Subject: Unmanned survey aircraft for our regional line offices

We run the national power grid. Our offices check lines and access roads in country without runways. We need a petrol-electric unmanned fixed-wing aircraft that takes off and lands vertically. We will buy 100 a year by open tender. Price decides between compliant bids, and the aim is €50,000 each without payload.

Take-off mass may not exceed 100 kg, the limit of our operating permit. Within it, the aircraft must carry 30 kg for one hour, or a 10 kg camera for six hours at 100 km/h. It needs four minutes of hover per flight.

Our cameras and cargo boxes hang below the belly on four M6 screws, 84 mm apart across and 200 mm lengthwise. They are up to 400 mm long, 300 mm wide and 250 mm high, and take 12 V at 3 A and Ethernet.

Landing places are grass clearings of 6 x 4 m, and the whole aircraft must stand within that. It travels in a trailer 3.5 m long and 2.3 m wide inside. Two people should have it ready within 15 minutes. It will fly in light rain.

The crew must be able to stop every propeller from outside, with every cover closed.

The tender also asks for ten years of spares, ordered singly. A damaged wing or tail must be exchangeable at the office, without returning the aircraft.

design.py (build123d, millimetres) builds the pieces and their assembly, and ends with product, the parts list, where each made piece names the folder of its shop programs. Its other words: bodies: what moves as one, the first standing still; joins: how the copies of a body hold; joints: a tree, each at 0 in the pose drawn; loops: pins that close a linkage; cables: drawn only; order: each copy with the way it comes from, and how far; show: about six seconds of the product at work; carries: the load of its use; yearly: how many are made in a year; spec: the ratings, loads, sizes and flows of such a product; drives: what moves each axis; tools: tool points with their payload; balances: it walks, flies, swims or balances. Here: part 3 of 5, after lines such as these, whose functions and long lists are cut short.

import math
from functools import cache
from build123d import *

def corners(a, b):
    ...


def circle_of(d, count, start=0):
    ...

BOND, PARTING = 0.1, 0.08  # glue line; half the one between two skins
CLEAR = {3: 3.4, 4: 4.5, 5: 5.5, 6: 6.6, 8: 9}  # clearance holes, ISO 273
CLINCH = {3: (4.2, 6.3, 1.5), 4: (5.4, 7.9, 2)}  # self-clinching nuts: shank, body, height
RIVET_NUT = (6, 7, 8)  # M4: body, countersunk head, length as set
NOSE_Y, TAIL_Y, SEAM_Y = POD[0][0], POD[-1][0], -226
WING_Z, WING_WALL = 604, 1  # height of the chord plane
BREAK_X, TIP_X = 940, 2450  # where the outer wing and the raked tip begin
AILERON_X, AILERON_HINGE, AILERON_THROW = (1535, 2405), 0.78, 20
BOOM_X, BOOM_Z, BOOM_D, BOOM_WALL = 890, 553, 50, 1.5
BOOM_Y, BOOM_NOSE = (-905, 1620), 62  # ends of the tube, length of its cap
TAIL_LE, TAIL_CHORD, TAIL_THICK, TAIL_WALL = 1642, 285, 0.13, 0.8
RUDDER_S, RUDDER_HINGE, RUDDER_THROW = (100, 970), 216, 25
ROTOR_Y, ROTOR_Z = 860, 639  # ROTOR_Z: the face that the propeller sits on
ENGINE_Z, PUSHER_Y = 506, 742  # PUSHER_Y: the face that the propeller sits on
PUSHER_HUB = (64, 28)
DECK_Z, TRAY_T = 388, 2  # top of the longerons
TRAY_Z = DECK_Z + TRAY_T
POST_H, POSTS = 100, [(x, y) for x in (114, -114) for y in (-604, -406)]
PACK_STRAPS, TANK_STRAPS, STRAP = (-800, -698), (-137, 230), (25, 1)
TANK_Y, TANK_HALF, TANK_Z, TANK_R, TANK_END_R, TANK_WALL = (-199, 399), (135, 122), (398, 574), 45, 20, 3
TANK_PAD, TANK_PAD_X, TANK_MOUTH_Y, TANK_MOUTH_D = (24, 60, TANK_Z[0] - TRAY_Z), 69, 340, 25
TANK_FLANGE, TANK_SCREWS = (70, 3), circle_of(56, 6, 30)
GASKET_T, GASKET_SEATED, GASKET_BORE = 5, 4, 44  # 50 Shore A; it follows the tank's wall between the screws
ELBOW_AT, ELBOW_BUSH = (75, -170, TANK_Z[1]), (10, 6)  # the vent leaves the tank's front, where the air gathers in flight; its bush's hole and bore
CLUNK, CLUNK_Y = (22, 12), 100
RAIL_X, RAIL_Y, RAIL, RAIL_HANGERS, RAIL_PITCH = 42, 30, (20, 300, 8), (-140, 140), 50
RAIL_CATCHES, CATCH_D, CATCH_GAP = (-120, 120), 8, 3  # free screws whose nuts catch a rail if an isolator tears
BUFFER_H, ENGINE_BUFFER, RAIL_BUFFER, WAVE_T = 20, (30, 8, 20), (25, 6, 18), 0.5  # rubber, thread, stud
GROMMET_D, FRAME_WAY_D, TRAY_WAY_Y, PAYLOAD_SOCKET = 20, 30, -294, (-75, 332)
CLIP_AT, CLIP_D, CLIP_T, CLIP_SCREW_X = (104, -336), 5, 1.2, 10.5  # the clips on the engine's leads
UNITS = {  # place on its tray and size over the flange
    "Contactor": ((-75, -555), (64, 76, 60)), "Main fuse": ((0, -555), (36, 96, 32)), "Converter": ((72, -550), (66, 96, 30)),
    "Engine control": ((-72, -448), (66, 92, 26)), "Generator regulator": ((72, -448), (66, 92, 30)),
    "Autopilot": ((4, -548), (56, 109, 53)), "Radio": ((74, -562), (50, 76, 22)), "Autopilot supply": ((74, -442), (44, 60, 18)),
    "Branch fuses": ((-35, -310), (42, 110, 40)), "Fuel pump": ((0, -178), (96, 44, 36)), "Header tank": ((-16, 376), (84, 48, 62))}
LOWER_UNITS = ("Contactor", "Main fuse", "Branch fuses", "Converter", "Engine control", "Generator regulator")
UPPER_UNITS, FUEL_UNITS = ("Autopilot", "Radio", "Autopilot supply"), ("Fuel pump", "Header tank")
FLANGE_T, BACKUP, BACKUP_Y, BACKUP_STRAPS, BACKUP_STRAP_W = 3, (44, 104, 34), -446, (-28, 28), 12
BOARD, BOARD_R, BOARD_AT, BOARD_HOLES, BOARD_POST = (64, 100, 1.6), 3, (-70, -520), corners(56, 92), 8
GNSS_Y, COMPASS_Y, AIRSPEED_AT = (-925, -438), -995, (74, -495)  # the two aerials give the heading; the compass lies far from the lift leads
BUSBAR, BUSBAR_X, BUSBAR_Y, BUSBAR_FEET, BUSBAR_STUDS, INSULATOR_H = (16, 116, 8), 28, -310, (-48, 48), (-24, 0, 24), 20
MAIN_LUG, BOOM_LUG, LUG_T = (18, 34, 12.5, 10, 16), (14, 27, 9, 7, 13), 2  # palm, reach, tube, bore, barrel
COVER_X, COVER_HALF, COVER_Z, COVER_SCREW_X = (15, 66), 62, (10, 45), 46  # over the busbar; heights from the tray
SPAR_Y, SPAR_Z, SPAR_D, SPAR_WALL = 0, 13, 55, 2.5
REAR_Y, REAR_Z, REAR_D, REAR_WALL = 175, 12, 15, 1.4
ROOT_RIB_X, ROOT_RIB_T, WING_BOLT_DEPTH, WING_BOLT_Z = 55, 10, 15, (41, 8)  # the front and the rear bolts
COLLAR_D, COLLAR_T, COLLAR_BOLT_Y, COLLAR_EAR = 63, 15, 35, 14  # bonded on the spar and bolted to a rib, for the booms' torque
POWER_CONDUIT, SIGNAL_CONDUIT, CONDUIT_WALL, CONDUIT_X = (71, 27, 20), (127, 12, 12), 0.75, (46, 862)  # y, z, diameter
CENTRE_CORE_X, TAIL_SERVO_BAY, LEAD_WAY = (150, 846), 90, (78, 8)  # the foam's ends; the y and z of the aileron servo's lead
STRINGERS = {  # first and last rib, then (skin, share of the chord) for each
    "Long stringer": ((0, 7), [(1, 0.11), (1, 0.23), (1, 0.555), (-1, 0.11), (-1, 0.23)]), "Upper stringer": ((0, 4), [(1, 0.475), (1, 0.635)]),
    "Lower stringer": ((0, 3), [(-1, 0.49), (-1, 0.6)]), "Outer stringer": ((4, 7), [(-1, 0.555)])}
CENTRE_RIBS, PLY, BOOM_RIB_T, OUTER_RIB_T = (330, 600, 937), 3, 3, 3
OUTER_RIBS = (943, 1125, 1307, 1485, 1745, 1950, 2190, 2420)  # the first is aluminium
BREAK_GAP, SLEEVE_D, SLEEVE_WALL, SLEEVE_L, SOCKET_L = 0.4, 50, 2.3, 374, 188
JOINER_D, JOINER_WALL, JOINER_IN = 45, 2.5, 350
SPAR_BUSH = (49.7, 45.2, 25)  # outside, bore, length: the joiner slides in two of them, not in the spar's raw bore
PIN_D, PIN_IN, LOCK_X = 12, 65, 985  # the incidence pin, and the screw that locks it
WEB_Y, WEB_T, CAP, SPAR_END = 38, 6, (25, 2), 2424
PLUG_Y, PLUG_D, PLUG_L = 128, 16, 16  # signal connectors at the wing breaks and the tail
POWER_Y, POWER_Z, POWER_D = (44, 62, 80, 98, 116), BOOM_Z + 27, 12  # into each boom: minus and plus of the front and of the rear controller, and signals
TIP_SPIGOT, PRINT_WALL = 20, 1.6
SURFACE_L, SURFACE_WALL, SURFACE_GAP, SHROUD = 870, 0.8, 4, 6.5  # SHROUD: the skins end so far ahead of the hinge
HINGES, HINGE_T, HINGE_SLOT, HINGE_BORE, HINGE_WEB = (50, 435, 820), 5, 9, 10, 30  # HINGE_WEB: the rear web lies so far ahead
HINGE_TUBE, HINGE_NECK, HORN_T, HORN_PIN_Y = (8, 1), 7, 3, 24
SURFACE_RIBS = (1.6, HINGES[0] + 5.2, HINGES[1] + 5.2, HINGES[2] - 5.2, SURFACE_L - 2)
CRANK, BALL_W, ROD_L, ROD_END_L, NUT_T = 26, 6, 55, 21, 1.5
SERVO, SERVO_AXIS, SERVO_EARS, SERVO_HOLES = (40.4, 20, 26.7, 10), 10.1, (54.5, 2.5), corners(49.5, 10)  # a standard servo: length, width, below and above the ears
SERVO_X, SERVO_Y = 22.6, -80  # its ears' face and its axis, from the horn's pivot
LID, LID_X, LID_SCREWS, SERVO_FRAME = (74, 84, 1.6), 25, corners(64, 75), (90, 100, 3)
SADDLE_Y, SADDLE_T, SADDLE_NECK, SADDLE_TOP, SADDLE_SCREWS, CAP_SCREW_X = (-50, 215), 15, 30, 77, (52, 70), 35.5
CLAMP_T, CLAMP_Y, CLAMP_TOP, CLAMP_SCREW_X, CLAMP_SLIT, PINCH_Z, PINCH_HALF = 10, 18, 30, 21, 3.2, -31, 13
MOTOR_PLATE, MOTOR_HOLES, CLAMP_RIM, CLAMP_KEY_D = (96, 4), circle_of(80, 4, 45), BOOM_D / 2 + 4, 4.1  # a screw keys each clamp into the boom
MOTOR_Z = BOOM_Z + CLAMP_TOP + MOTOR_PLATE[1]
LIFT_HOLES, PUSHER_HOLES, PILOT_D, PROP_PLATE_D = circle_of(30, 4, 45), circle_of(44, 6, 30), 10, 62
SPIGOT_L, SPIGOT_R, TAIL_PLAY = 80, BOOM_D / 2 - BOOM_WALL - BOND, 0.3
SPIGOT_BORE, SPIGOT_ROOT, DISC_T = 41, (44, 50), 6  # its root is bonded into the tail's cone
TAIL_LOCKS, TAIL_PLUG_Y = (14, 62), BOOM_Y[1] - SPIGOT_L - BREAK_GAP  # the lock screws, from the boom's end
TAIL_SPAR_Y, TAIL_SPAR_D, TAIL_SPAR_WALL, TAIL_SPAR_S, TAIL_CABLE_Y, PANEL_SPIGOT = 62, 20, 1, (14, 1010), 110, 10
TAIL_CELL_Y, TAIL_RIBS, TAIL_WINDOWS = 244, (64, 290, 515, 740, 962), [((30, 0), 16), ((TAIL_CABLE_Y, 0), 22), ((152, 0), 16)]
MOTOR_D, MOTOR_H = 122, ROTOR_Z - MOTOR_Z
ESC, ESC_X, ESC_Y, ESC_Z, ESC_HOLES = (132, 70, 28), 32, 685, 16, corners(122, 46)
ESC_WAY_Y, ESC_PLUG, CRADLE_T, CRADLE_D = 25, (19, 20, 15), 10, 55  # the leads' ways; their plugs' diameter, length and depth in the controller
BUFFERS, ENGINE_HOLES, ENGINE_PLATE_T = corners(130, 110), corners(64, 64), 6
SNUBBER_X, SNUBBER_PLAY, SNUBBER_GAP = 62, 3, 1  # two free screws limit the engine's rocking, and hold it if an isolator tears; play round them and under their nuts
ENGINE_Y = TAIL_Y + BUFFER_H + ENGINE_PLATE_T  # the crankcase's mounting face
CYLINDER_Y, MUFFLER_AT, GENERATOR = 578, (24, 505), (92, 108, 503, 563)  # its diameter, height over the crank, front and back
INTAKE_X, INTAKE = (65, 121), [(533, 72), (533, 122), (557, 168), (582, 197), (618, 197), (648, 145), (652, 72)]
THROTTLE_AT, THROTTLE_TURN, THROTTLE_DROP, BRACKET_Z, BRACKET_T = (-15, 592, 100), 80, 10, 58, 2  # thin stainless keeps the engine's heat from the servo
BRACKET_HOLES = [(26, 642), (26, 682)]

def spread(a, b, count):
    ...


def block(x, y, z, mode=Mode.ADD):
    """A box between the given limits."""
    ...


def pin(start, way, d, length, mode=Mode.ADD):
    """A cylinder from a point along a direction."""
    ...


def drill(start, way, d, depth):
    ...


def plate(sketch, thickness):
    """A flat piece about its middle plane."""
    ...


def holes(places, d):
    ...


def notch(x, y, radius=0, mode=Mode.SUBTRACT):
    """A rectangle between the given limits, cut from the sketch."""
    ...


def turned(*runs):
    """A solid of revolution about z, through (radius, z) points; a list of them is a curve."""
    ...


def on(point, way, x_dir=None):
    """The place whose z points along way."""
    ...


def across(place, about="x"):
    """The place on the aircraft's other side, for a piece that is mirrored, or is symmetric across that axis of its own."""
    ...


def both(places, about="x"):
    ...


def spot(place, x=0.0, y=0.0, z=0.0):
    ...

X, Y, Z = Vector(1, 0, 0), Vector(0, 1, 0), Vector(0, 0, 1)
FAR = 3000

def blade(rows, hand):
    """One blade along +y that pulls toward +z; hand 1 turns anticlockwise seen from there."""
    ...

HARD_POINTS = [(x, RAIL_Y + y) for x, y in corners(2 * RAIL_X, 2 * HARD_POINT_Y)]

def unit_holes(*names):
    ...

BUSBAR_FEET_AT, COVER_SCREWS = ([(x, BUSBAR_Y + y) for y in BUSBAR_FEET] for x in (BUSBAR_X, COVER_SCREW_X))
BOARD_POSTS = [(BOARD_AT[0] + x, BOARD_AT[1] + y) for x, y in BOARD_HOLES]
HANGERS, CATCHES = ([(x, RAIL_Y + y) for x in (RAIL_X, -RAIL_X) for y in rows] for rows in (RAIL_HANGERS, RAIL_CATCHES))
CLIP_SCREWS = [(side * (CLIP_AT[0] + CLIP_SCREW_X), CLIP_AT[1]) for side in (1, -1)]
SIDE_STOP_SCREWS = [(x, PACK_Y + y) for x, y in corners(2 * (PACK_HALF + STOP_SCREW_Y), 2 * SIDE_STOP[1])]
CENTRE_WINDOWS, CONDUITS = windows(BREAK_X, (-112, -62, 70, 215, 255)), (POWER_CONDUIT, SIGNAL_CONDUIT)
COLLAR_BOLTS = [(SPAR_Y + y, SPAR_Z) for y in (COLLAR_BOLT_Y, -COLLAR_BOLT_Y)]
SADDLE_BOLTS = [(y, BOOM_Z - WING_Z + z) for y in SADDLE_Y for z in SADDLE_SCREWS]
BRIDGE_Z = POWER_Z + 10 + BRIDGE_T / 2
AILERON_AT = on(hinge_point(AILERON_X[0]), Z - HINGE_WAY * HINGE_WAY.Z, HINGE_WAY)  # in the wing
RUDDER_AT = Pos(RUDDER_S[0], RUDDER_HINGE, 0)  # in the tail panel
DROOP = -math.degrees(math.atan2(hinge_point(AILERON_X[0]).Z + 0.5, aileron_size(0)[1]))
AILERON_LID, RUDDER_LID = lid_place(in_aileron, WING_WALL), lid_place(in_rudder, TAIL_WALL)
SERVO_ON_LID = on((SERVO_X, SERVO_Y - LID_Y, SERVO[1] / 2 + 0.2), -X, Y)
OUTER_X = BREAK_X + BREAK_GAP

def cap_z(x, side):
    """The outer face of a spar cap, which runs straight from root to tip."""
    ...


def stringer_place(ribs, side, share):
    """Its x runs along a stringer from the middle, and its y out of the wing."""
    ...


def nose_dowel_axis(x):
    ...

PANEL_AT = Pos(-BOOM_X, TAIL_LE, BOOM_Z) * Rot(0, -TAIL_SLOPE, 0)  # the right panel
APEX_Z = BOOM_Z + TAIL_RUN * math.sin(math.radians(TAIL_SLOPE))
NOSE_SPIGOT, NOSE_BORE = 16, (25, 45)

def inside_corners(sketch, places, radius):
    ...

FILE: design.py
def make_motor_clamp():
    rim = CLAMP_RIM
    with BuildSketch() as profile:
        Circle(rim)
        notch((-rim, rim), (0, CLAMP_TOP), mode=Mode.ADD)
        notch((-PINCH_HALF, PINCH_HALF), (PINCH_Z - 5, 0), 1, Mode.ADD)
        inside_corners(profile, [(PINCH_HALF, -math.sqrt(rim ** 2 - PINCH_HALF ** 2))], 1.6)
        holes([(0, 0)], BOOM_D + 0.04)
        notch((-CLAMP_SLIT / 2, CLAMP_SLIT / 2), (-50, 0))
    with BuildPart() as clamp:
        add(plate(profile.sketch, CLAMP_T))
        for x in (CLAMP_SCREW_X, -CLAMP_SCREW_X):
            drill((x, CLAMP_TOP, 0), -Y, 4, 9)
        drill((0, PINCH_Z, 0), X, CLEAR[4], PINCH_HALF)
        drill((0, PINCH_Z, 0), -X, 4, PINCH_HALF)
        drill((0, 0, 0), X, 4, BOOM_D)
    return clamp.part


CLAMP_SCREWS = corners(2 * CLAMP_SCREW_X, 2 * CLAMP_Y)


def make_motor_plate():
    with BuildPart() as disc:
        Cylinder(MOTOR_PLATE[0] / 2, MOTOR_PLATE[1], align=(Align.CENTER, Align.CENTER, Align.MAX))
        Hole(11)
        with Locations(*circle_of(68, 4)):
            Hole(9)
        with Locations(*MOTOR_HOLES):
            Hole(CLEAR[5] / 2)
        with Locations(*CLAMP_SCREWS):
            CounterSinkHole(CLEAR[4] / 2, 4.5, counter_sink_angle=90)
    return disc.part


CRADLE_HOLES = sorted({ESC_Z + y for _, y in ESC_HOLES})


def make_controller_cradle():
    """One of the two rings that carry a controller and lead its heat into the boom; x points away from the boom's axis, y up."""
    (low, high), r = CRADLE_HOLES, CRADLE_D / 2
    with BuildSketch() as profile:
        Circle(r)
        foot, back = circle_of(CRADLE_D, 1, -57)[0], circle_of(CRADLE_D, 1, 120)[0]
        Polygon((0, 0), foot, (ESC_X, low - 5), (ESC_X, high + 5), (ESC_X - 10, high + 5), back, align=None)
        holes([(0, 0)], BOOM_D + 2 * BOND)
        holes([(21, 26)], 11)
    with BuildPart() as cradle:
        add(plate(profile.sketch, CRADLE_T))
        drill((ESC_X, low, 0), -X, 3, 12)
        drill((ESC_X, high, 0), -X, 3, 8)
    return cradle.part


def make_controller():
    length, high, thick = ESC
    with BuildPart() as case:
        with BuildSketch():
            RectangleRounded(length, high - 12, 5)
            holes(ESC_HOLES, CLEAR[3])
        extrude(amount=FLANGE_T)
        with BuildSketch():
            RectangleRounded(length - 18, high, 6)
        extrude(amount=thick)
        chamfer(case.edges().group_by(Axis.Z)[-1], 2)
        for y in spread(-27, 27, 10):  # cooling ribs, either side of a flat field
            for x in ((-60, -38), (-6, 60)):
                block(x, (y - 1.5, y + 1.5), (thick - 4, thick), Mode.SUBTRACT)
        for x in (ESC_WAY_Y, -ESC_WAY_Y):  # the supply's and the motor's socket
            with BuildSketch(), Locations((x, -ESC_Z)):
                add(keyed(ESC_PLUG[0] + 0.2))
            extrude(amount=ESC_PLUG[2], mode=Mode.SUBTRACT)
    return case.part


def keyed(d):
    with BuildSketch() as face:
        Circle(d / 2)
        notch((-d, d), (d / 2 - 1.5, d))
    return face.sketch


def make_controller_plug():
    """It passes the boom's holes once their grommets are out, so that a motor comes off with its lead."""
    d, length, deep = ESC_PLUG
    with BuildPart() as plug:
        extrude(keyed(d).moved(Pos(0, 0, deep)), amount=length, dir=-Z)
        chamfer(plug.edges().group_by(Axis.Z)[-1], 0.5)
    return plug.part


def make_motor_base():
    with BuildPart() as base:
        add(turned((0, 0), (54, 0), (54, 8), (22, 8), (22, 12), (19, 12), (19, 38), (16, 38), (16, 29), (14, 29), (14, 15), (16, 15), (16, 3), (0, 3)))
        for x, y in MOTOR_HOLES:
            drill((x, y, 0), Z, 5, 8)
        block((26, 48), (34, 46), (0, 7))
        pin((40, 40, 3.5), X, 7, 46)  # capped service lead
    return base.part


def make_motor_stator():
    with BuildPart() as stator:
        with BuildSketch(Plane.XY.offset(12)):
            Circle(52)
            Circle(19, mode=Mode.SUBTRACT)
            with PolarLocations(46, 24):
                Rectangle(16, 3, mode=Mode.SUBTRACT)
        extrude(amount=26)
    return stator.part


def make_motor_bearing():
    return turned((7.52, 0), (16, 0), (16, 9), (7.52, 9))


def make_motor_bell():
    r = MOTOR_D / 2
    with BuildPart() as bell:
        add(turned((0, 4), (9, 4), (9, 5.9), (7.5, 5.9), (7.5, 38.1), (10, 38.1), (10, 39), (21, 39), (26, 45), (53, 41), (53, 9), (r - 2, 9), (r - 2, 34), (r, 34), (r, 44),
                   (r - 3, 46), (33, MOTOR_H - 1), (32, MOTOR_H), (PILOT_D / 2 - 0.03, MOTOR_H), (PILOT_D / 2 - 0.03, MOTOR_H + 12), (0, MOTOR_H + 12)))
        with BuildSketch(Plane.XY.offset(40)), PolarLocations(r - 2, 18):
            Rectangle(14, 13)  # fan slots
        extrude(amount=2.5, mode=Mode.SUBTRACT)
        for x, y in LIFT_HOLES:
            drill((x, y, MOTOR_H), -Z, 5, 12)
    return bell.part


def make_propeller(rows, hub, hand, bolts, d):
    with BuildPart() as prop:
        Cylinder(hub[0] / 2, hub[1], align=(Align.CENTER, Align.CENTER, Align.MIN))
        with Locations((0, 0, hub[1] / 2)), PolarLocations(0, 2):
            add(blade(rows, hand))
        drill((0, 0, 0), Z, PILOT_D, hub[1])
        for x, y in bolts:
            drill((x, y, 0), Z, CLEAR[d], hub[1])
    return prop.part


def make_propeller_plate(bolts, d, thickness):
    with BuildSketch() as disc:
        Circle(PROP_PLATE_D / 2)
        holes([(0, 0)], PILOT_D)
        holes(bolts, CLEAR[d])
    return plate(disc.sketch, thickness)

# ======== Engine: z is measured from the crankshaft ========
def make_engine_plate():
    with BuildSketch() as star:
        RectangleRounded(96, 96, 14)
        for x, z in BUFFERS[:2]:
            SlotCenterToCenter(2 * math.hypot(x, z), ENGINE_BUFFER[0], rotation=math.degrees(math.atan2(z, x)))
        SlotCenterToCenter(2 * SNUBBER_X, 22)
        holes([(SNUBBER_X, 0), (-SNUBBER_X, 0)], 6 + 2 * SNUBBER_PLAY)
        holes(BUFFERS, CLEAR[8])
        holes(ENGINE_HOLES, CLEAR[6])
        holes([(0, 0)], 50)
    return plate(star.sketch, ENGINE_PLATE_T)


def make_crankcase():
    with BuildPart() as case:
        add(on((0, 0, 0), Y) * turned((0, ENGINE_Y), (40, ENGINE_Y), (40, 490), (52, 505), (52, 640), (34, 690), (30, 712), (12.55, 712), (12.55, 650), (0, 650)))
        with BuildSketch(Plane.XZ.offset(-ENGINE_Y)):
            RectangleRounded(84, 84, 10)
        extrude(amount=-16)
        block((-58, 58), (CYLINDER_Y - 42, CYLINDER_Y + 42), (-38, 50))
        block((-26, 26), GENERATOR[2:], (40, GENERATOR[1] - GENERATOR[0] / 2 - 2))
        block((4, 36), (632, 692), (13, BRACKET_Z))  # pad for the throttle servo
        block((-58, 58), (504, 530), (-46, -18))  # ignition coils
        pin((0, 490, 0), Y, 112, 10)  # the generator's drive housing
        block((-24, 24), (490, 500), (0, GENERATOR[1] - 30))
        for x, z in ENGINE_HOLES:
            drill((x, ENGINE_Y, z), Y, 6, 14)
        for x, y in BRACKET_HOLES:
            drill((x, y, BRACKET_Z), -Z, 4, 10)
    return case.part


def make_cylinder():
    """The left cylinder with its head, plugs and caps."""
    with BuildPart() as barrel:
        pin((58, 0, 6), X, 66, 118)
        for x in range(62, 160, 9):
            with BuildSketch(Plane.YZ.offset(x)), Locations((0, 10)):
                RectangleRounded(96, 124, 10)
            extrude(amount=3)
        with BuildSketch(Plane.YZ.offset(160)), Locations((0, 10)):
            RectangleRounded(84, 96, 22)
        extrude(amount=26, taper=14)
        for z in range(-22, 50, 11):
            block((168, 190), (-50, 50), (z, z + 6), Mode.SUBTRACT)
        for y in (24, -24):
            pin((160, y, 20), X, 16, 28)
            pin((188, y, 20), X, 11, 30)
            pin((212, y, 24), -Z, 12, 36)
    return barrel.part


def make_intake():
    """An air box over its throttle body, about its own middle."""
    half = (INTAKE_X[1] - INTAKE_X[0]) / 2
    with BuildPart() as box:
        with BuildSketch(Plane.YZ.offset(-half)) as side:
            Polygon(*INTAKE, align=None)
            fillet(side.vertices(), 7)
        extrude(amount=2 * half, dir=X)
        chamfer([e for f in box.faces().filter_by(Axis.X) for e in f.edges()], 3)
        block((-half - 2, half + 2), (538, 652), (128, 133))  # the lid's flange
        for y, z, d in ((560, 102, 24), (622, 104, 16), (600, 160, 12)):
            pin((-half - 4, y, z), X, d, 2 * half + 8)
        drill((-half - 5, *THROTTLE_AT[1:]), X, 6.1, 2 * half + 10)
    return box.part


def make_generator():
    d, z, front, back = GENERATOR
    with BuildPart() as drum:
        add(on((0, 0, z), Y) * turned((0, front), (d / 2 - 5, front), (d / 2 - 2, front + 3), (d / 2 - 2, front + 18), (d / 2, front + 18), (d / 2, back - 14), (d / 2 - 3, back - 14), (d / 2 - 3, back), (0, back)))
        block((-22, 22), (front + 4, back - 4), (z - d / 2 - 2, z - 20))
    return drum.part


def make_muffler():
    """The left one: an upright can under the crankcase, and its header from the cylinder."""
    with BuildPart() as can:
        with BuildSketch(Plane.XY.offset(-56)), Locations(MUFFLER_AT):
            SlotOverall(76, 44, rotation=90)
        extrude(amount=-130)
        fillet(can.edges().filter_by(Axis.Z, reverse=True), 8)
        header = Vector(76, CYLINDER_Y, -66) - Vector(*MUFFLER_AT, -74)
        pin((*MUFFLER_AT, -74), header, 22, header.length)
        pin((76, CYLINDER_Y, -52), -Z, 30, 28)
        pin((*MUFFLER_AT, -180), -Z, 22, 40)
        drill((*MUFFLER_AT, -190), -Z, 19, 40)
    return can.part


def make_crankshaft():
    with BuildPart() as crank:
        add(turned((0, -91.9), (12.5, -91.9), (12.5, -29.9), (24, -29.9), (PUSHER_HUB[0] / 2, -22), (PUSHER_HUB[0] / 2, 0), (PILOT_D / 2 - 0.03, 0), (PILOT_D / 2 - 0.03, 20), (0, 20)))
        for x, y in PUSHER_HOLES:
            drill((x, y, 0), -Z, 6, 16)
    return crank.part


def make_throttle():
    """The butterflies' shaft with its lever, which points along -z."""
    with BuildPart() as shaft:
        pin((-INTAKE_X[1] - THROTTLE_AT[0], 0, 0), X, 6, 2 * INTAKE_X[1])
        for side in (1, -1):
            pin((side * (INTAKE_X[0] - 0.1) - THROTTLE_AT[0], 0, 0), X * -side, 10, 4)
        with BuildSketch(Plane.YZ), Locations((0, -CRANK / 2)):
            SlotCenterToCenter(CRANK, 10, rotation=90)
            holes([(0, -CRANK / 2)], 3)
        extrude(amount=-HORN_T)
    return shaft.part


BRACKET_X, BRACKET_Y = THROTTLE_AT[0] + SERVO_X, THROTTLE_AT[1] - SERVO_Y + SERVO_AXIS - SERVO[0] / 2
BRACKET_SERVO_Z = THROTTLE_AT[2] - THROTTLE_DROP
BRACKET_HALF, BRACKET_FOOT, BRACKET_TOP, BRACKET_WINDOW = 32, 27, BRACKET_SERVO_Z + 17, (SERVO[0] + 0.6, SERVO[1] + 0.6)


def make_throttle_bracket():
    t = BRACKET_T
    with BuildPart() as bracket:
        with BuildSketch(Plane.XZ.offset(-BRACKET_Y)):
            notch((BRACKET_X, FAR), (BRACKET_Z, FAR), 2 * t, Mode.ADD)
            notch((BRACKET_X + t, FAR + 9), (BRACKET_Z + t, FAR + 9), t)
            notch((0, BRACKET_X + BRACKET_FOOT), (0, BRACKET_TOP), mode=Mode.INTERSECT)
        extrude(amount=BRACKET_HALF, both=True)
        with Locations((BRACKET_X, BRACKET_Y, BRACKET_SERVO_Z)):
            Box(3 * t, *BRACKET_WINDOW, mode=Mode.SUBTRACT)
        for y, z in SERVO_HOLES:
            drill((BRACKET_X, BRACKET_Y + y, BRACKET_SERVO_Z + z), X, 3, t)
        for x, y in BRACKET_HOLES:
            drill((x, y, BRACKET_Z), Z, CLEAR[4], t)
    return bracket.part


# ======== Standard parts ========
@cache
def make_screw(name):
    standard, size = name.split()
    d, length = map(float, size.lstrip("M").split("x"))
    r, tip = d / 2, 0.12 * d
    shank = [(0, -length), (r - tip, -length), (r, tip - length)]
    if standard == "ISO4762":
        head, high = {3: 5.5, 4: 7, 5: 8.5, 6: 10, 8: 13}[d] / 2, d
        rim = [(r, 0), (head, 0), (head, 0.9 * d), (head - 0.1 * d, d)]
    elif standard == "ISO10642":
        high, rim = 0, [(r, -0.62 * d), (1.12 * d, 0)]
    else:
        head, high = {2.9: 5.5, 3: 5.7, 4: 7.6, 5: 9.5, 6: 10.5, 8: 14}[d] / 2, 2.4 if standard == "TAPPING" else 0.55 * d
        rim = [(r, 0), (head, 0), (head, 0.15 * high), (0.85 * head, 0.5 * high), (0.5 * head, high)]
    with BuildPart() as screw:
        add(turned(*shank, *rim, (0, high)))
        with BuildSketch(Plane.XY.offset(high)):
            RegularPolygon((0.4 if standard == "ISO4762" else 0.31) * d, 6, major_radius=False)
        extrude(amount=-0.4 * d, mode=Mode.SUBTRACT)
    return screw.part


def make_nut(d, flats, high):
    with BuildPart() as nut:
        with BuildSketch():
            RegularPolygon(flats / 2, 6, major_radius=False)
            Circle(d / 2, mode=Mode.SUBTRACT)
        extrude(amount=high)
        edge = 0.07 * flats
        add(turned((0, 0), (0.49 * flats, 0), (0.58 * flats, edge), (0.58 * flats, high - edge), (0.49 * flats, high), (0, high)), mode=Mode.INTERSECT)
    return nut.part


def make_lock_nut(d, flats, high, whole):
    with BuildPart() as nut:
        add(make_nut(d, flats, high))
        add(turned((d / 2, high), (0.47 * flats, high), (0.4 * flats, whole), (d / 2, whole)))
    return nut.part


def make_flange_lock_nut(d, flats, high, whole, flange, edge):
    with BuildPart() as nut:
        add(make_lock_nut(d, flats, high, whole))
        add(turned((d / 2, 0), (flange / 2, 0), (flange / 2, edge), (0.45 * flats, 2 * edge), (d / 2, 2 * edge)))
    return nut.part


def make_clinch_nut(d):
    shank, body, high = CLINCH[d]
    return turned((d / 2, -0.9), (shank / 2, -0.9), (shank / 2, 0), (body / 2, 0), (body / 2, high), (d / 2, high))


def make_rivet_nut(wall, closed=False):
    """As set: its neck has folded to a collar under the wall."""
    body, head, length = RIVET_NUT
    collar = [(body / 2, -wall - 1.2), (4, -wall - 1.2), (4, -wall), (body / 2, -wall)]
    end = [(2, -length - 1.5), (0, -length - 1.5), (0, -length - 2.5), (body / 2, -length - 2.5)] if closed else [(2, -length), (body / 2, -length)]
    return turned(*end, *collar, (body / 2, (body - head) / 2), (head / 2, 0), (2.35, 0), (2.35, 4.5 - length), (2, 4.5 - length))


def make_washer(bore, d, thickness):
    return turned((bore / 2, 0), (d / 2, 0), (d / 2, thickness), (bore / 2, thickness))


def make_dowel(d, length):
    return turned((0, 0), (0.4 * d, 0), (d / 2, 0.1 * d), (d / 2, length - 0.1 * d), (0.4 * d, length), (0, length))


def make_rod():
    return turned((0, 0), (1.5, 0), (1.5, -ROD_L), (0, -ROD_L))


# ======== Where each copy stands, what holds it, and how it gets there ========
AT, BODIES, JOINS, JOINTS, LOOPS, DRIVES, CABLES = {}, {"airframe": []}, [], [], [], [], []
# Screws in metal without a lock nut or spring washer get medium threadlocker; those that touch polycarbonate, which it crazes, have a nylon patch.
# The boom caps' screws take 2 N m, the pinch screws 1.2 N m. The tank's screws are drawn down until the gasket has its seated thickness.
SCREWS = {
    "Hatch screw": "ISO7380 M3x5", "Gear bolt": "ISO4762 M6x20", "Tray screw": "ISO7380 M4x12", "Shelf screw": "ISO7380 M4x8", "Unit screw": "ISO4762 M3x8",
    "Board screw": "ISO4762 M3x6", "Insulator screw": "ISO7380 M5x8", "Busbar screw": "ISO4762 M5x16", "Lug screw": "ISO4762 M8x12", "Isolator screw": "ISO7380 M6x8",
    "Catch screw": "ISO7380 M6x45", "Engine screw": "ISO4762 M6x16", "Bracket screw": "ISO7380 M4x10", "Servo screw": "ISO4762 M3x6", "Pusher bolt": "ISO4762 M6x45",
    "Wing bolt": "ISO4762 M5x16", "Saddle bolt": "ISO4762 M5x12", "Boom cap screw": "ISO4762 M5x16", "Fairing screw": "ISO7380 M3x6", "Pinch screw": "ISO4762 M4x25",
    "Motor plate screw": "ISO10642 M4x10", "Motor screw": "ISO4762 M5x10", "Propeller bolt": "ISO4762 M5x35", "Ear screw": "TAPPING 2.9x9.5", "Lid screw": "ISO7380 M3x5",
    "Link screw": "ISO4762 M3x10", "Wing lock screw": "ISO4762 M4x12", "Tail lock screw": "ISO7380 M5x10", "Bulkhead screw": "ISO7380 M3x5", "Tank screw": "ISO7380 M4x16",
    "Snubber screw": "ISO7380 M6x45", "Collar bolt": "ISO4762 M5x20", "Key screw": "ISO4762 M4x8"}
HANDS = {1: "Left", -1: "Right"}
IN_WING, IN_ENGINE = Pos(0, 0, WING_Z), Pos(0, 0, ENGINE_Z)
UPPER_Z, BUSBAR_Z, CLUNK_Z = TRAY_Z + POST_H + TRAY_T, TRAY_Z + INSULATOR_H + BUSBAR[2], TANK_Z[0] + TANK_WALL + CLUNK[1]
FLANGE_AT, RAIL_Z = Pos(0, TANK_MOUTH_Y, TANK_Z[1] + GASKET_SEATED), DECK_Z - BUFFER_H - RAIL[2]
WHITE, BARE, BLACK, RED, GREY, HOSE, BRAID = "white paint", "#a6aab2 paint", "black rubber", "#b3261e plastic", "grey plastic", "#c9a227 plastic", "stainless steel"


def at_x(x):
    return Plane.YZ.offset(x).location


def at_y(y):
    return Plane.XZ.offset(-y).location


def axes(place):
    plane = Plane(place)
    return plane.x_dir, plane.y_dir, plane.z_dir


def join(copies, others, how="glue"):
    JOINS.extend([a, b, how] for a in copies for b in others)


class Bench:
    """A group that is put together by itself. With side -1 it is the mirror image of what is described."""

    def __init__(self, name, side=1):
        self.name, self.side, self.steps = name, side, []

    def group(self, name):
        return Bench(f"{self.name}, {name}", self.side)

    def point(self, p):
        return [round(c, 5) for c in (self.side * Vector(p).X, Vector(p).Y, Vector(p).Z)]

    def place(self, piece, places, body="airframe", about="x"):
        """Gives a piece more copies, and returns their names. about: the axis of its own across which it is symmetric."""
        first = len(AT.setdefault(piece, []))
        AT[piece] += [p if self.side > 0 else across(p, about) for p in (places if isinstance(places, list) else [places])]
        names = [f"{piece}-{k + 1}" for k in range(first, len(AT[piece]))]
        BODIES.setdefault(body, []).extend(names)
        return names

    def step(self, names, way=Z, travel=0):
        self.steps.append({"put": list(names), **({"from": self.point(way), "travel": travel} if travel else {})})
        return names

    def put(self, piece, places, way=Z, travel=0, glued=(), body="airframe", about="x"):
        names = self.step(self.place(piece, places, body, about), way, travel)
        join(names, glued)
        return names

    def screw(self, piece, places, body="airframe", clear=4):
        """Screws go in along their own axes, those of one direction together."""
        ways = {}
        for place in places:
            ways.setdefault(tuple(round(c, 5) + 0 for c in axes(place)[2]), []).append(place)
        return [name for way, same in ways.items() for name in self.put(piece, same, way, float(SCREWS[piece].split("x")[-1]) + clear, body=body)]

    def clinch(self, d, sheet, places, z, way):
        """Self-clinching nuts, pressed into the face of a sheet that lies at z and looks along way."""
        join(self.put(f"Clinch nut M{d}", [on((x, y, z), way) for x, y in places], way, 6), sheet, "press")

    def strap(self, piece, places, load):
        straps = self.place(piece, places)
        self.steps.append({"put": straps, "in_place": "threaded"})
        join(straps, load, "tie")  # closed by a cam buckle or by hook and loop

    def pour(self, piece, place, skins):
        core = self.place(piece, place)
        self.steps.append({"put": core, "in_place": "poured"})
        join(core, skins)

    def take(self, group, way=Z, travel=0):
        self.steps.append({"group": group.name, "steps": group.steps})
        self.step([f"@{group.name}"], way, travel)

    def hinge(self, name, at, way, base="airframe", limits=None):
        axis = [self.side * c for c in self.point(way)]
        JOINTS.append({"name": name, "type": "hinge", "on": base, "moves": name, "at": self.point(at), "axis": axis, **({"range": list(limits)} if limits else {})})
        return axis

    def cable(self, d, finish, *points):
        """Straight runs between the points, with a round bend at each."""
        points = [Vector(self.point(p)) for p in points]
        runs = [b - a for a, b in zip(points, points[1:])]
        room = [run.length * (0.97 if k in (0, len(runs) - 1) and len(runs) > 1 else 0.49) for k, run in enumerate(runs)]
        marks = [(points[0], runs[0])]
        for k, (before, after) in enumerate(zip(runs, runs[1:])):
            back = min(5 * d * math.tan(math.radians(before.get_angle(after)) / 2) + d, room[k], room[k + 1])
            marks += [(points[k + 1] - before.normalized() * back, before), (points[k + 1] + after.normalized() * back, after)]
        marks.append((points[-1], runs[-1]))
        CABLES.append({"d": d, "finish": finish, "through": [["airframe", [round(c, 2) for c in p], [round(c, 4) for c in way.normalized()]] for p, way in marks]})


def fit_servo(bench, name, seat, crank, way):
    """A servo with its arm along crank."""
    case = bench.place("Servo case", seat, about="y")
    return bench.step(case + bench.place("Servo output", on(seat.position, axes(seat)[2], crank), f"{name} servo", "y"), way, 45)


def fit_link(bench, name, hinge, seat, crank, servo, limits, speed):
    """The pushrod from a servo's arm to a horn as long as that arm, with the three hinges of this parallelogram."""
    along, _, up = axes(hinge)
    pivot = seat.position - along * SERVO_X
    eyes = [p + crank * CRANK + along * (BALL_W / 2) for p in (hinge.position, pivot)]
    way, span = (eyes[0] - eyes[1]).normalized(), (eyes[0] - eyes[1]).length
    link, body = bench.group("link"), f"{name} link"
    link.put("Pushrod", on(eyes[0] - way * ((span - ROD_L) / 2), way), body=body)
    ends = [on(eye, way * s, along.cross(way * s)) for eye, s in zip(eyes, (1, -1))]
    for end, carrier in zip(ends, (name, f"{name} servo")):
        link.put("Pushrod nut", end * Pos(0, 0, -ROD_END_L - NUT_T), axes(end)[2], 14, body=body)
        link.step(link.place("Rod end", end, body) + link.place("Rod end ball", end, carrier), axes(end)[2], 14)
    bench.take(link, -up, 40)
    bench.screw("Link screw", [on(eyes[0] + along * (BALL_W / 2), along)], name)
    bench.screw("Link screw", [on(eyes[1] - along * (BALL_W / 2), -along)], f"{name} servo")
    axis = bench.hinge(name, hinge.position, along, limits=limits)
    bench.hinge(f"{name} servo", pivot, along)
    bench.hinge(body, eyes[1], along, f"{name} servo")
    LOOPS.append({"between": [body, name], "at": bench.point(eyes[0]), "axis": axis})
    DRIVES.append({"joint": name, "by": servo, "rated": 1.7, "peak": 5, "speed": speed})


def fit_surface(bench, name, hinge, droop, horn, ribs, skins, web):
    """A control surface on its tube, with its three hinge arms, which are then bonded into the rear web."""
    group, frame = bench.group("surface"), hinge * Rot(droop, 0, 0)
    along, aft, up = axes(frame)
    shaft = group.put("Hinge tube", frame * Pos(-HORN_T, 0, 0), body=name, about="y")
    lever = group.put(horn, frame * at_x(-HORN_T / 2), -along, 10, shaft, name, "z")
    formers, arms = [], []
    for x in sorted(SURFACE_RIBS + HINGES):
        if x in HINGES:
            knuckle, way = group.group(f"hinge at {x}"), -along if x == HINGES[-1] else along
            arms += knuckle.put("Hinge arm", hinge * at_x(x), about="z")
            join(knuckle.put("Hinge bush", on(spot(hinge, x) + way * (HINGE_T / 2), way), way, 8), arms[-1:], "press")
            group.take(knuckle, along, SURFACE_L + 10 - x)
        else:
            formers += group.put(ribs[len(formers)], frame * at_x(x), along, SURFACE_L + 10 - x, shaft, name, "z")
    join(lever, formers[:1])
    group.put("Horn pin", on(spot(frame, -HORN_T, HORN_PIN_Y), along), -along, 10, lever + formers[:1], name)
    lower = group.put(skins[0][0], frame * skins[0][1], -up, 30, formers, name)
    group.put(skins[1][0], frame * skins[1][1], up, 30, formers + lower, name)
    bench.take(group, axes(hinge)[1], 110)
    join(arms, web)


def fit_lower_skin(bench, piece, place, lid, glued):
    group = bench.group("lower skin")
    shell = group.put(piece, place)
    group.put("Servo frame", lid * Pos(LID_X, 0, SERVO_FRAME[2] / 2), axes(lid)[2], 40, shell)
    bench.take(group, -axes(place)[2], 70)
    join(shell, glued)
    return shell


def fit_surface_drive(bench, name, hinge, lid, throw):
    group, seat, crank = bench.group("servo lid"), lid * SERVO_ON_LID, -axes(hinge)[2]
    group.put("Servo lid", lid, about="y")
    servo = fit_servo(group, name, seat, crank, axes(lid)[2])
    group.screw("Ear screw", [seat * Pos(SERVO_AXIS - SERVO[0] / 2 + x, y, SERVO_EARS[1]) for x, y in SERVO_HOLES])
    bench.take(group, -axes(lid)[2], 35)
    bench.screw("Lid screw", [lid * on((LID_X + x, y, -LID[2]), -Z) for x, y in LID_SCREWS])
    fit_link(bench, name, hinge, seat, crank, servo, (-throw, throw), 300)


def servo_inlet(lid):
    """The last two points of a servo's lead."""
    return [spot(lid, SERVO_X + 20, -SERVO[0] / 2 - ahead, SERVO[1] / 2) for ahead in (22, 0)]


def outer_wing(side):
    hand = HANDS[side]
    wing, name, hinge = Bench(f"{hand.lower()} wing", side), f"{hand.lower()} aileron", IN_WING * AILERON_AT
    lid, web = hinge * AILERON_LID, wing.put("Main web", IN_WING * at_y(WEB_Y), about="z")
    ribs = [rib for k, x in enumerate(OUTER_RIBS) for rib in wing.put(f"Wing rib {k + 1}", IN_WING * at_x(x), -Z, 75, web, about="z")]
    blocks = [name for k in (0, 1) for name in wing.put("Shear block", IN_WING * Pos(sum(OUTER_RIBS[k:k + 2]) / 2, SPAR_Y, SPAR_Z), Z, 60, web + ribs[k:k + 2])]
    sleeve = wing.put("Joiner sleeve", IN_WING * Pos(OUTER_X, SPAR_Y, SPAR_Z), -X, SLEEVE_L + 5, ribs[:3] + blocks, about="y")
    wing.put("Pin socket", IN_WING * Pos(OUTER_X, REAR_Y, REAR_Z), -X, SOCKET_L + 5, ribs[:2], about="y")
    caps = []
    for up in (1, -1):
        root, slope = cap_z(OUTER_X, up), math.degrees(math.atan2(cap_z(SPAR_END, up) - cap_z(OUTER_X, up), SPAR_END - OUTER_X))
        caps += wing.put("Spar cap", IN_WING * Pos(OUTER_X, WEB_Y, root - up * CAP[1] / 2) * Rot(0, -slope, 0), Z * up, 30, web + ribs, about="y")
    strips = []
    for piece, (ends, lines) in STRINGERS.items():
        for up, share in lines:
            place = IN_WING * stringer_place(ends, up, share)
            strips += [(up, strip) for strip in wing.put(piece, place, axes(place)[1], 20, ribs[ends[0]:ends[1] + 1], about="z")]
    root, end = (nose_dowel_axis(OUTER_RIBS[k]) for k in (0, -1))
    dowel = wing.put("Nose dowel", IN_WING * on((root + end) / 2, end - root), -Y, 20, ribs)  # the skins close on it in filled epoxy
    rear = wing.put("Wing rear web", hinge * at_y(-HINGE_WEB), axes(hinge)[2], 50, ribs[1:], about="z")
    skins = [("Aileron skin A", "Aileron skin B")[::side][k] for k in (1, 0)]
    fit_surface(wing, name, hinge, DROOP, "Aileron horn", [f"Aileron rib {k + 1}" for k in range(len(SURFACE_RIBS))], list(zip(skins, (Rot(0, 180, 0), Pos()))), rear)
    wing.put("Signal plug", IN_WING * on((BREAK_X, PLUG_Y, REAR_Z), X), -X, 25, ribs[:1])
    lower = fit_lower_skin(wing, f"{hand} lower wing skin", IN_WING, lid, ribs + caps[1:] + rear + dowel + [strip for up, strip in strips if up < 0])
    upper = wing.put(f"{hand} upper wing skin", IN_WING, Z, 70, ribs + caps[:1] + rear + dowel + lower + [strip for up, strip in strips if up > 0])
    wing.put(f"{hand} wing tip", IN_WING, X, TIP_SPIGOT + 5, lower + upper)
    fit_surface_drive(wing, name, hinge, lid, AILERON_THROW)
    wing.put("Wing joiner", IN_WING * Pos(BREAK_X - JOINER_IN, SPAR_Y, SPAR_Z), -X, JOINER_IN + 15, sleeve, about="y")
    wing.cable(3.5, GREY, *(spot(IN_WING, x, PLUG_Y, REAR_Z) for x in (BREAK_X + PLUG_L, 980)), *(spot(IN_WING, x, *LEAD_WAY) for x in (1005, AILERON_X[0] - 15)), *servo_inlet(lid))
    return wing


def tail_panel(side):
    hand = HANDS[-side]
    panel, name, hinge = Bench(f"{hand.lower()} tail panel", side), f"{hand.lower()} ruddervator", PANEL_AT * RUDDER_AT
    (along, _, out), lid, shift = axes(PANEL_AT), hinge * RUDDER_LID, Pos(0 if side > 0 else SURFACE_L, 0, 0)
    spar = panel.put("Tail spar", PANEL_AT * Pos(TAIL_SPAR_S[0], TAIL_SPAR_Y, 0), about="y")
    ribs = [rib for s in TAIL_RIBS for rib in panel.put("Tail rib", PANEL_AT * at_x(s), along, TAIL_SPAR_S[1] + 10 - s, spar, about="z")]
    rear = panel.put("Tail rear web", hinge * at_y(-HINGE_WEB), out, 40, ribs, about="z")
    skins = [("Ruddervator skin", Pos(SURFACE_L, 0, 0) * Rot(0, 180, 0) * shift), ("Ruddervator skin", shift)]
    fit_surface(panel, name, hinge, 0, "Ruddervator horn", ["Ruddervator rib"] * len(SURFACE_RIBS), skins, rear)
    lower = fit_lower_skin(panel, f"{hand} lower tail skin", PANEL_AT, lid, ribs + rear)
    upper = panel.put(f"{hand} upper tail skin", PANEL_AT, out, 50, ribs + rear + lower)
    panel.pour(f"{hand} tail core", PANEL_AT, lower + upper)
    fit_surface_drive(panel, name, hinge, lid, RUDDER_THROW)
    root = panel.group("socket")
    socket = root.put(f"{hand} tail socket", PANEL_AT)
    spigot = root.put("Tail spigot", on((-BOOM_X, BOOM_Y[1], BOOM_Z), Y, X), -Y, SPIGOT_ROOT[1] + 5, socket)
    disc = root.put("Spigot disc", Pos(-BOOM_X, 0, BOOM_Z) * at_y(TAIL_PLUG_Y + DISC_T / 2 + 1), -Y, 15, spigot)
    root.put("Signal plug", on((-BOOM_X, TAIL_PLUG_Y, BOOM_Z), Y), -Y, 25, disc)
    panel.take(root, -along, 50)
    join(socket, spar + lower + upper)
    panel.cable(3.5, GREY, (-BOOM_X, TAIL_PLUG_Y + PLUG_L, BOOM_Z), *(spot(PANEL_AT, s, y) for s, y in ((0, TAIL_CABLE_Y), (76, TAIL_CABLE_Y), (104, 84))), *servo_inlet(lid))
    return panel, spar + lower + upper


def tail():
    group = Bench("tail")
    apex = group.put("Tail apex", Pos(0, TAIL_LE, APEX_Z))
    for side in (1, -1):
        panel, ends = tail_panel(side)
        group.take(panel, panel.point(-axes(PANEL_AT)[0]), 45)
        join(apex, ends)
    return group


def collared_rib(bench, piece, x, thickness, way):
    """A rib with a spar collar bolted to the face that looks along way. Returns the group and both copies."""
    group, face = bench.group(f"{piece.lower()} at {x:g}"), Vector(x, 0, WING_Z) + way * (thickness / 2)
    parts = group.put(piece, IN_WING * at_x(x)) + group.put("Spar collar", on(face + Vector(0, SPAR_Y, SPAR_Z) + way * (COLLAR_T / 2), way, Y), way, 20)
    group.screw("Collar bolt", [on(face + Vector(0, y, z) - way * thickness, -way) for y, z in COLLAR_BOLTS])
    return group, parts


def boom_mount(wing, side):
    """Two saddles and the boom's sockets between two ribs."""
    mount, x, parts = wing.group(f"{HANDS[side].lower()} boom mount"), side * BOOM_X, {}
    saddles = mount.put("Boom saddle", [Pos(x, 0, BOOM_Z) * at_y(y) for y in SADDLE_Y])
    for y, saddle in zip(SADDLE_Y, saddles):
        join(mount.put("Boom dowel", Pos(x, y, BOOM_Z + BOOM_D / 2 - 2.5), -Z, 18), [saddle], "press")
    for s in (-side, side):
        cheek, parts[s] = collared_rib(mount, "Boom rib", x + s * (SADDLE_NECK + BOOM_RIB_T / 2), BOOM_RIB_T, X * -s)
        mount.take(cheek, X * s, 30)
        mount.screw("Saddle bolt", [IN_WING * on((x + s * (SADDLE_NECK + BOOM_RIB_T), y, z), X * s) for y, z in SADDLE_BOLTS])
        if s != side:
            bridge = mount.put("Socket plate", Pos(x, 0, BRIDGE_Z), X * side, 70)
        join(bridge, parts[s][:1])
    for y in POWER_Y:
        mount.put("Boom socket" if y == POWER_Y[-1] else "Power socket", on((x, y, POWER_Z), -Z), -Z, 30, bridge)
    wing.take(mount, X * side, 100)
    return parts[-side], parts[side]


def centre_wing():
    wing = Bench("centre wing")
    main = wing.put("Main spar", IN_WING * Pos(-BREAK_X, SPAR_Y, SPAR_Z))
    ribs = []
    for side in (1, -1):
        for depth in (JOINER_IN - SPAR_BUSH[2] - 2, 0):  # bonded in line, on a mandrel
            wing.put("Spar bush", IN_WING * on((side * (BREAK_X - depth), SPAR_Y, SPAR_Z), X * side), X * side, depth + SPAR_BUSH[2] + 5, main)
        group, root = collared_rib(wing, "Root rib", side * ROOT_RIB_X, ROOT_RIB_T, X * side)
        wing.take(group, X * side, BREAK_X - ROOT_RIB_X + 20)
        for x in CENTRE_RIBS[:-1]:
            ribs += wing.put("Centre rib", IN_WING * at_x(side * x), X * side, BREAK_X + 10 - x, main)
        inner, outer = boom_mount(wing, side)
        join(root + inner + outer, main)
        for piece, (y, z, _) in zip(("Power conduit", "Signal conduit"), CONDUITS):
            wing.put(piece, IN_WING * on((side * CONDUIT_X[0], y, z), Z, X * side), X * side, BREAK_X, [root[0], inner[0]])
        ribs += [root[0], inner[0], outer[0], *wing.put("Centre rib", IN_WING * at_x(side * CENTRE_RIBS[-1]), X * side, 15, main)]
        wing.put("Signal socket", IN_WING * on((side * BREAK_X, PLUG_Y, REAR_Z), X * side), X * side, 25, ribs[-1:])
    rear = wing.put("Rear spar", IN_WING * Pos(-BREAK_X, REAR_Y, REAR_Z), X, 2 * BREAK_X + 10, ribs)
    for side in (1, -1):
        wing.put("Incidence pin", IN_WING * on((side * BREAK_X, REAR_Y, REAR_Z), X * side, Z), X * side, PIN_IN + 5, rear)
    lower = wing.put("Centre lower skin", IN_WING, -Z, 90, ribs)
    upper = wing.put("Centre upper skin", IN_WING, Z, 100, ribs + lower)
    for hand in HANDS.values():
        wing.pour(f"{hand} centre core", IN_WING, lower + upper)
    return wing


def fit_lift_unit(boom, shaft, end):
    """Motor, mount and controller at the front (-1) or the rear (1) of a boom."""
    x, y = boom.side * BOOM_X, end * ROTOR_Y
    name = f"{'rear' if end > 0 else 'front'} {HANDS[boom.side].lower()} rotor"
    for reach in sorted({ESC_Y + dy for dy, _ in ESC_HOLES}):
        boom.put("Controller cradle", on((BOOM_X, end * reach, BOOM_Z), Y, -X), Y * end, abs(BOOM_Y[end > 0]) - reach + 15, shaft, about="z")
    mount, seat = Bench(f"{name} mount"), Pos(x, y, MOTOR_Z)
    mount.put("Motor plate", seat)
    clamps = mount.put("Motor clamp", [Pos(x, 0, BOOM_Z) * at_y(y + dy) for dy in (CLAMP_Y, -CLAMP_Y)], -Z, 10)
    mount.screw("Motor plate screw", [seat * Pos(*p) for p in CLAMP_SCREWS])
    mount.screw("Pinch screw", [on((x + PINCH_HALF, y + dy, BOOM_Z + PINCH_Z), X) for dy in (CLAMP_Y, -CLAMP_Y)])
    boom.take(mount, Y * end, abs(BOOM_Y[end > 0] - y) + 70)
    join(clamps, shaft, "clamp")
    motor = Bench(name)
    motor.screw("Key screw", [on((x + CLAMP_RIM, y + dy, BOOM_Z), X) for dy in (CLAMP_Y, -CLAMP_Y)])
    join(motor.put("Boom grommet", Pos(x, y, BOOM_Z + BOOM_D / 2 - 0.2), Z, 20), shaft, "snap")
    fixed = motor.place("Motor base", seat) + motor.place("Motor stator", seat) + motor.place("Motor bearing", [seat * Pos(0, 0, z) for z in (6, 29)])
    bell = motor.place("Motor bell", seat, name)
    motor.step(fixed + bell, Z, 15)
    for s in (1, -1):  # the screws come in from the side, over the boom
        pair = motor.place("Motor screw", [seat * on((*p, -MOTOR_PLATE[1]), -Z) for p in MOTOR_HOLES if p[0] * s > 0])
        motor.steps.append({"put": pair, "path": [[0, 0, -11], [s * 50, 0, 0]]})
    boom.steps += motor.steps
    mount.hinge(name, (x, y, ROTOR_Z), Z * (end * boom.side))
    DRIVES.append({"joint": name, "by": fixed[1:2] + bell, "rated": 15, "peak": 24, "speed": 3800 * 6})
    feed, out, tail = end * (ESC_Y - ESC_WAY_Y), end * (ESC_Y + ESC_WAY_Y), BOOM_X - ESC_X + ESC_PLUG[1] - ESC_PLUG[2]
    join(boom.put("Boom grommet", [on((BOOM_X - BOOM_D / 2 + 0.2, way, BOOM_Z), -X) for way in (feed, out)], -X, 20), shaft, "snap")
    controller, back = boom.group(f"{name} controller"), on((BOOM_X - ESC_X, end * ESC_Y, BOOM_Z + ESC_Z), -X, -Y)
    case = controller.put("Speed controller", back)
    join(controller.put("Controller plug", [back * Pos(dx, -ESC_Z, 0) for dx in (ESC_WAY_Y, -ESC_WAY_Y)], X, 20), case, "press")  # its sprung contacts and its seal grip
    boom.take(controller, -X, 20)
    boom.screw("Unit screw", [back * Pos(*p, FLANGE_T) for p in ESC_HOLES])
    minus, plus = POWER_Y[2:4] if end > 0 else POWER_Y[:2]
    for plug, d, finish, dx, dz, dy in ((minus, 6, BLACK, 11, -3.2, 1), (plus, 6, RED, 11, 3.2, 1), (POWER_Y[-1], 2.5, GREY, -5, 0, -5)):
        boom.cable(d, finish, (BOOM_X, plug + end * 2, POWER_Z - PLUG_L), (BOOM_X + dx / 2, plug + end * 12, BOOM_Z + dz - 4), (BOOM_X + dx, plug + end * 130, BOOM_Z + dz),
                   (BOOM_X + dx, feed + end * dy, BOOM_Z + dz), (tail, feed + end * dy, BOOM_Z + dz))
    for d, (a, b) in [*((6, place) for place in circle_of(7, 3)), (2, (-5.4, 0))]:  # the three phases and the parking sensor
        across_x, down, along = BOOM_X + a, BOOM_Z - 11 + b, y - end * b
        boom.cable(d, BLACK, (tail, out - end * a, BOOM_Z + b), (across_x, out - end * a, BOOM_Z + b), (across_x, along, down), (across_x, along, MOTOR_Z - 2), (across_x, along, MOTOR_Z))
    return name


def boom(side):
    group = Bench(f"{HANDS[side].lower()} boom", side)
    shaft = group.put(f"{HANDS[side]} boom", Pos(BOOM_X, 0, BOOM_Z))
    plug = group.group("bulkhead")
    disc = plug.put("Boom bulkhead", Pos(BOOM_X, 0, BOOM_Z) * at_y(TAIL_PLUG_Y - 4))
    plug.put("Signal socket", on((BOOM_X, TAIL_PLUG_Y, BOOM_Z), Y), Y, 25, disc)
    group.take(plug, Y, SPIGOT_L + 30)
    join(disc, shaft)
    rotors = [fit_lift_unit(group, shaft, end) for end in (-1, 1)]
    group.put("Boom nose", on((BOOM_X, BOOM_Y[0], BOOM_Z), -Y), -Y, NOSE_SPIGOT + 5, shaft)
    for y in POWER_Y:
        group.put("Boom plug" if y == POWER_Y[-1] else "Power plug", on((BOOM_X, y, POWER_Z), -Z), Z, 25, shaft)
    group.cable(3.5, GREY, (BOOM_X, POWER_Y[-1], POWER_Z - PLUG_L), (BOOM_X, POWER_Y[-1], BOOM_Z - 18), (BOOM_X, 1450, BOOM_Z - 18), (BOOM_X, 1500, BOOM_Z), (BOOM_X, TAIL_PLUG_Y - PLUG_L, BOOM_Z))
    return group, rotors

def engine():
    group, behind = Bench("engine"), TAIL_Y + BUFFER_H
    group.put("Engine plate", IN_ENGINE * at_y(behind + ENGINE_PLATE_T / 2))
    group.put("Engine isolator", [IN_ENGINE * on((x, TAIL_Y, z), Y) for x, z in BUFFERS], -Y, 25)
    group.put("Engine nut", [IN_ENGINE * on((x, ENGINE_Y, z), Y) for x, z in BUFFERS], Y, 20)
    lever, hub = IN_ENGINE * Pos(THROTTLE_AT) * Rot(180, 0, 0), on((0, PUSHER_Y, ENGINE_Z), Y, Z)
    idle, middle = lever * Rot(-THROTTLE_TURN / 2, 0, 0), sum(INTAKE_X) / 2
    case, crank = group.place("Crankcase", IN_ENGINE), group.place("Crankshaft", hub, "pusher")
    parts = group.place("Cylinder", [IN_ENGINE * Pos(0, CYLINDER_Y, 0) * Rot(0, 0, turn) for turn in (0, 180)]) + group.place("Starter-generator", IN_ENGINE)
    parts += group.place("Intake", [IN_ENGINE * Pos(x, 0, 0) for x in (middle, -middle)])
    parts += group.place("Left muffler", IN_ENGINE) + group.place("Right muffler", IN_ENGINE)
    group.step(case + crank + parts + group.place("Throttle shaft", idle, "throttle"), Y, 20)
    group.screw("Engine screw", [IN_ENGINE * on((x, behind, z), -Y) for x, z in ENGINE_HOLES])
    group.hinge("pusher", hub.position, Y)
    DRIVES.append({"joint": "pusher", "by": case + crank, "rated": 18, "peak": 22, "speed": 7000 * 6})
    group.put("Throttle bracket", IN_ENGINE, Z, 60)
    group.screw("Bracket screw", [IN_ENGINE * Pos(x, y, BRACKET_Z + BRACKET_T) for x, y in BRACKET_HOLES])
    seat, crank_way = lever * on((SERVO_X, SERVO_Y, THROTTLE_DROP), -X, -Y), -axes(idle)[2]
    servo = fit_servo(group, "throttle", seat, crank_way, -X)
    group.screw("Servo screw", [seat * Pos(SERVO_AXIS - SERVO[0] / 2 + x, y, SERVO_EARS[1]) for x, y in SERVO_HOLES], clear=36)
    fit_link(group, "throttle", lever, seat, crank_way, servo, (0, THROTTLE_TURN), 400)
    return group


def fit_units(tray, names, z):
    for name in names:
        tray.put(name, Pos(*UNITS[name][0], z), Z, 70)
        tray.screw("Unit screw", [Pos(x, y, z + FLANGE_T) for x, y in unit_holes(name)])


def tank_floor():
    floor, rails = Bench("tank floor"), DECK_Z - BUFFER_H
    deck = floor.put("Tank floor", Pos(0, 0, DECK_Z + TRAY_T / 2))
    floor.clinch(3, deck, unit_holes(*FUEL_UNITS), TRAY_Z, Z)
    floor.screw("Catch screw", [Pos(x, y, TRAY_Z) for x, y in CATCHES])
    floor.put("Rail nut", [on((x, y, DECK_Z), -Z) for x, y in CATCHES], -Z, 50)
    floor.put("Rail isolator", [Pos(x, y, rails) for x, y in HANGERS], -Z, 15)
    floor.put("Isolator washer", [Pos(x, y, TRAY_Z) for x, y in HANGERS], Z, 6)
    floor.screw("Isolator screw", [Pos(x, y, TRAY_Z + WAVE_T) for x, y in HANGERS])
    floor.put("Payload rail", [Pos(x, RAIL_Y, rails) for x in (RAIL_X, -RAIL_X)], -Z, 30)
    floor.put("Rail nut", [on((x, y, rails - RAIL[2] - gap), -Z) for places, gap in ((HANGERS, 0), (CATCHES, CATCH_GAP)) for x, y in places], -Z, 15)
    floor.put("Payload post", [on((x, y, RAIL_Z), -Z) for x, y in HARD_POINTS], -Z, 15)
    for name in FUEL_UNITS:
        floor.put(name, on((*UNITS[name][0], DECK_Z), -Z, X), -Z, 15)
        floor.screw("Unit screw", [on((x, y, DECK_Z - FLANGE_T), -Z) for x, y in unit_holes(name)])
    floor.put("Tank pad", [Pos(x, y, TRAY_Z + TANK_PAD[2] / 2) for y in TANK_STRAPS for x in (TANK_PAD_X, -TANK_PAD_X)], Z, 15, deck)
    return floor


def front_tray():
    tray = Bench("front tray")
    deck = tray.put("Front tray", Pos(0, 0, DECK_Z + TRAY_T / 2))
    tray.clinch(3, deck, unit_holes(*LOWER_UNITS), DECK_Z, -Z)
    tray.clinch(4, deck, POSTS + SIDE_STOP_SCREWS + CLIP_SCREWS + COVER_SCREWS, DECK_Z, -Z)
    join(tray.put("Tray grommet", Pos(0, TRAY_WAY_Y, TRAY_Z), Z, 12), deck, "snap")
    fit_units(tray, LOWER_UNITS, TRAY_Z)
    backup = tray.put("Backup pack", Pos(0, BACKUP_Y, TRAY_Z), Z, 45, deck)  # on hook-and-loop tape
    tray.strap("Backup strap", [Pos(0, BACKUP_Y + y, TRAY_Z) for y in BACKUP_STRAPS], backup)
    tray.put("Cable clip", both([Pos(*CLIP_AT, TRAY_Z)], "y"), Z, 12)
    tray.screw("Shelf screw", [Pos(x, y, TRAY_Z + 2 * CLIP_T) for x, y in CLIP_SCREWS])
    tray.put("Insulator", [Pos(x, y, TRAY_Z) for x, y in BUSBAR_FEET_AT], Z, 15)
    tray.screw("Insulator screw", [on((x, y, DECK_Z), -Z) for x, y in BUSBAR_FEET_AT])
    tray.put("Busbar", Pos(BUSBAR_X, BUSBAR_Y, BUSBAR_Z - BUSBAR[2] / 2), Z, 15)
    tray.screw("Busbar screw", [Pos(x, y, BUSBAR_Z) for x, y in BUSBAR_FEET_AT])
    lugs = [Pos(BUSBAR_X, BUSBAR_Y + y, BUSBAR_Z) for y in BUSBAR_STUDS]
    tray.put("Main lug", lugs[:1], Z, 15)
    tray.put("Boom lug", lugs[1:], Z, 15)
    tray.put("Lug washer", [lug * Pos(0, 0, LUG_T) for lug in lugs], Z, 12)
    tray.screw("Lug screw", [lug * Pos(0, 0, 2 * LUG_T) for lug in lugs])
    tray.put("Busbar cover", Pos(0, BUSBAR_Y, TRAY_Z), Z, 50)
    tray.screw("Shelf screw", [Pos(x, y, TRAY_Z + 2) for x, y in COVER_SCREWS], clear=COVER_Z[1])
    tray.put("Tray post", [Pos(x, y, TRAY_Z) for x, y in POSTS], Z, 15)
    upper = tray.group("avionics")
    shelf = upper.put("Avionics tray", Pos(0, 0, UPPER_Z - TRAY_T / 2))
    upper.clinch(3, shelf, unit_holes(*UPPER_UNITS) + BOARD_POSTS, UPPER_Z - TRAY_T, -Z)
    fit_units(upper, UPPER_UNITS, UPPER_Z)
    upper.put("Satellite aerial", Pos(0, GNSS_Y[1], UPPER_Z), Z, 20, shelf)  # on foam tape
    upper.put("Airspeed sensor", Pos(*AIRSPEED_AT, UPPER_Z), Z, 20, shelf)  # on foam tape
    upper.put("Board post", [Pos(x, y, UPPER_Z) for x, y in BOARD_POSTS], Z, 12)
    upper.put("Servo board", Pos(*BOARD_AT, UPPER_Z + BOARD_POST), Z, 20)
    upper.screw("Board screw", [Pos(x, y, UPPER_Z + BOARD_POST + BOARD[2]) for x, y in BOARD_POSTS])
    tray.take(upper, Z, 20)
    tray.screw("Shelf screw", [Pos(x, y, UPPER_Z) for x, y in POSTS])
    return tray


def fuel_tank():
    fuel = Bench("tank")
    tank, clunk = fuel.put("Fuel tank", Pos()), fuel.place("Fuel clunk", Pos(0, CLUNK_Y, CLUNK_Z))
    fuel.steps.append({"put": clunk, "path": [[0, 0, 10], [0, TANK_MOUTH_Y - CLUNK_Y, 0], [0, 0, TANK_Z[1] - TANK_Z[0]]]})
    join(clunk, tank, "rests")  # it swings on its hose and follows the fuel
    join(fuel.put("Tank nut", [Pos(x, TANK_MOUTH_Y + y, TANK_Z[1]) for x, y in TANK_SCREWS], Z, 15), tank, "stake")
    fuel.put("Tank gasket", FLANGE_AT * Pos(0, 0, -GASKET_SEATED / 2), Z, 10)
    fuel.put("Tank flange", FLANGE_AT, Z, TANK_Z[1] - TANK_Z[0])
    fuel.screw("Tank screw", [FLANGE_AT * Pos(x, y, TANK_FLANGE[1]) for x, y in TANK_SCREWS])
    bush = fuel.put("Vent bush", Pos(ELBOW_AT), Z, 12)
    join(bush, tank, "snap")
    join(fuel.put("Vent elbow", Pos(ELBOW_AT), Z, 15), bush, "press")
    return fuel, tank
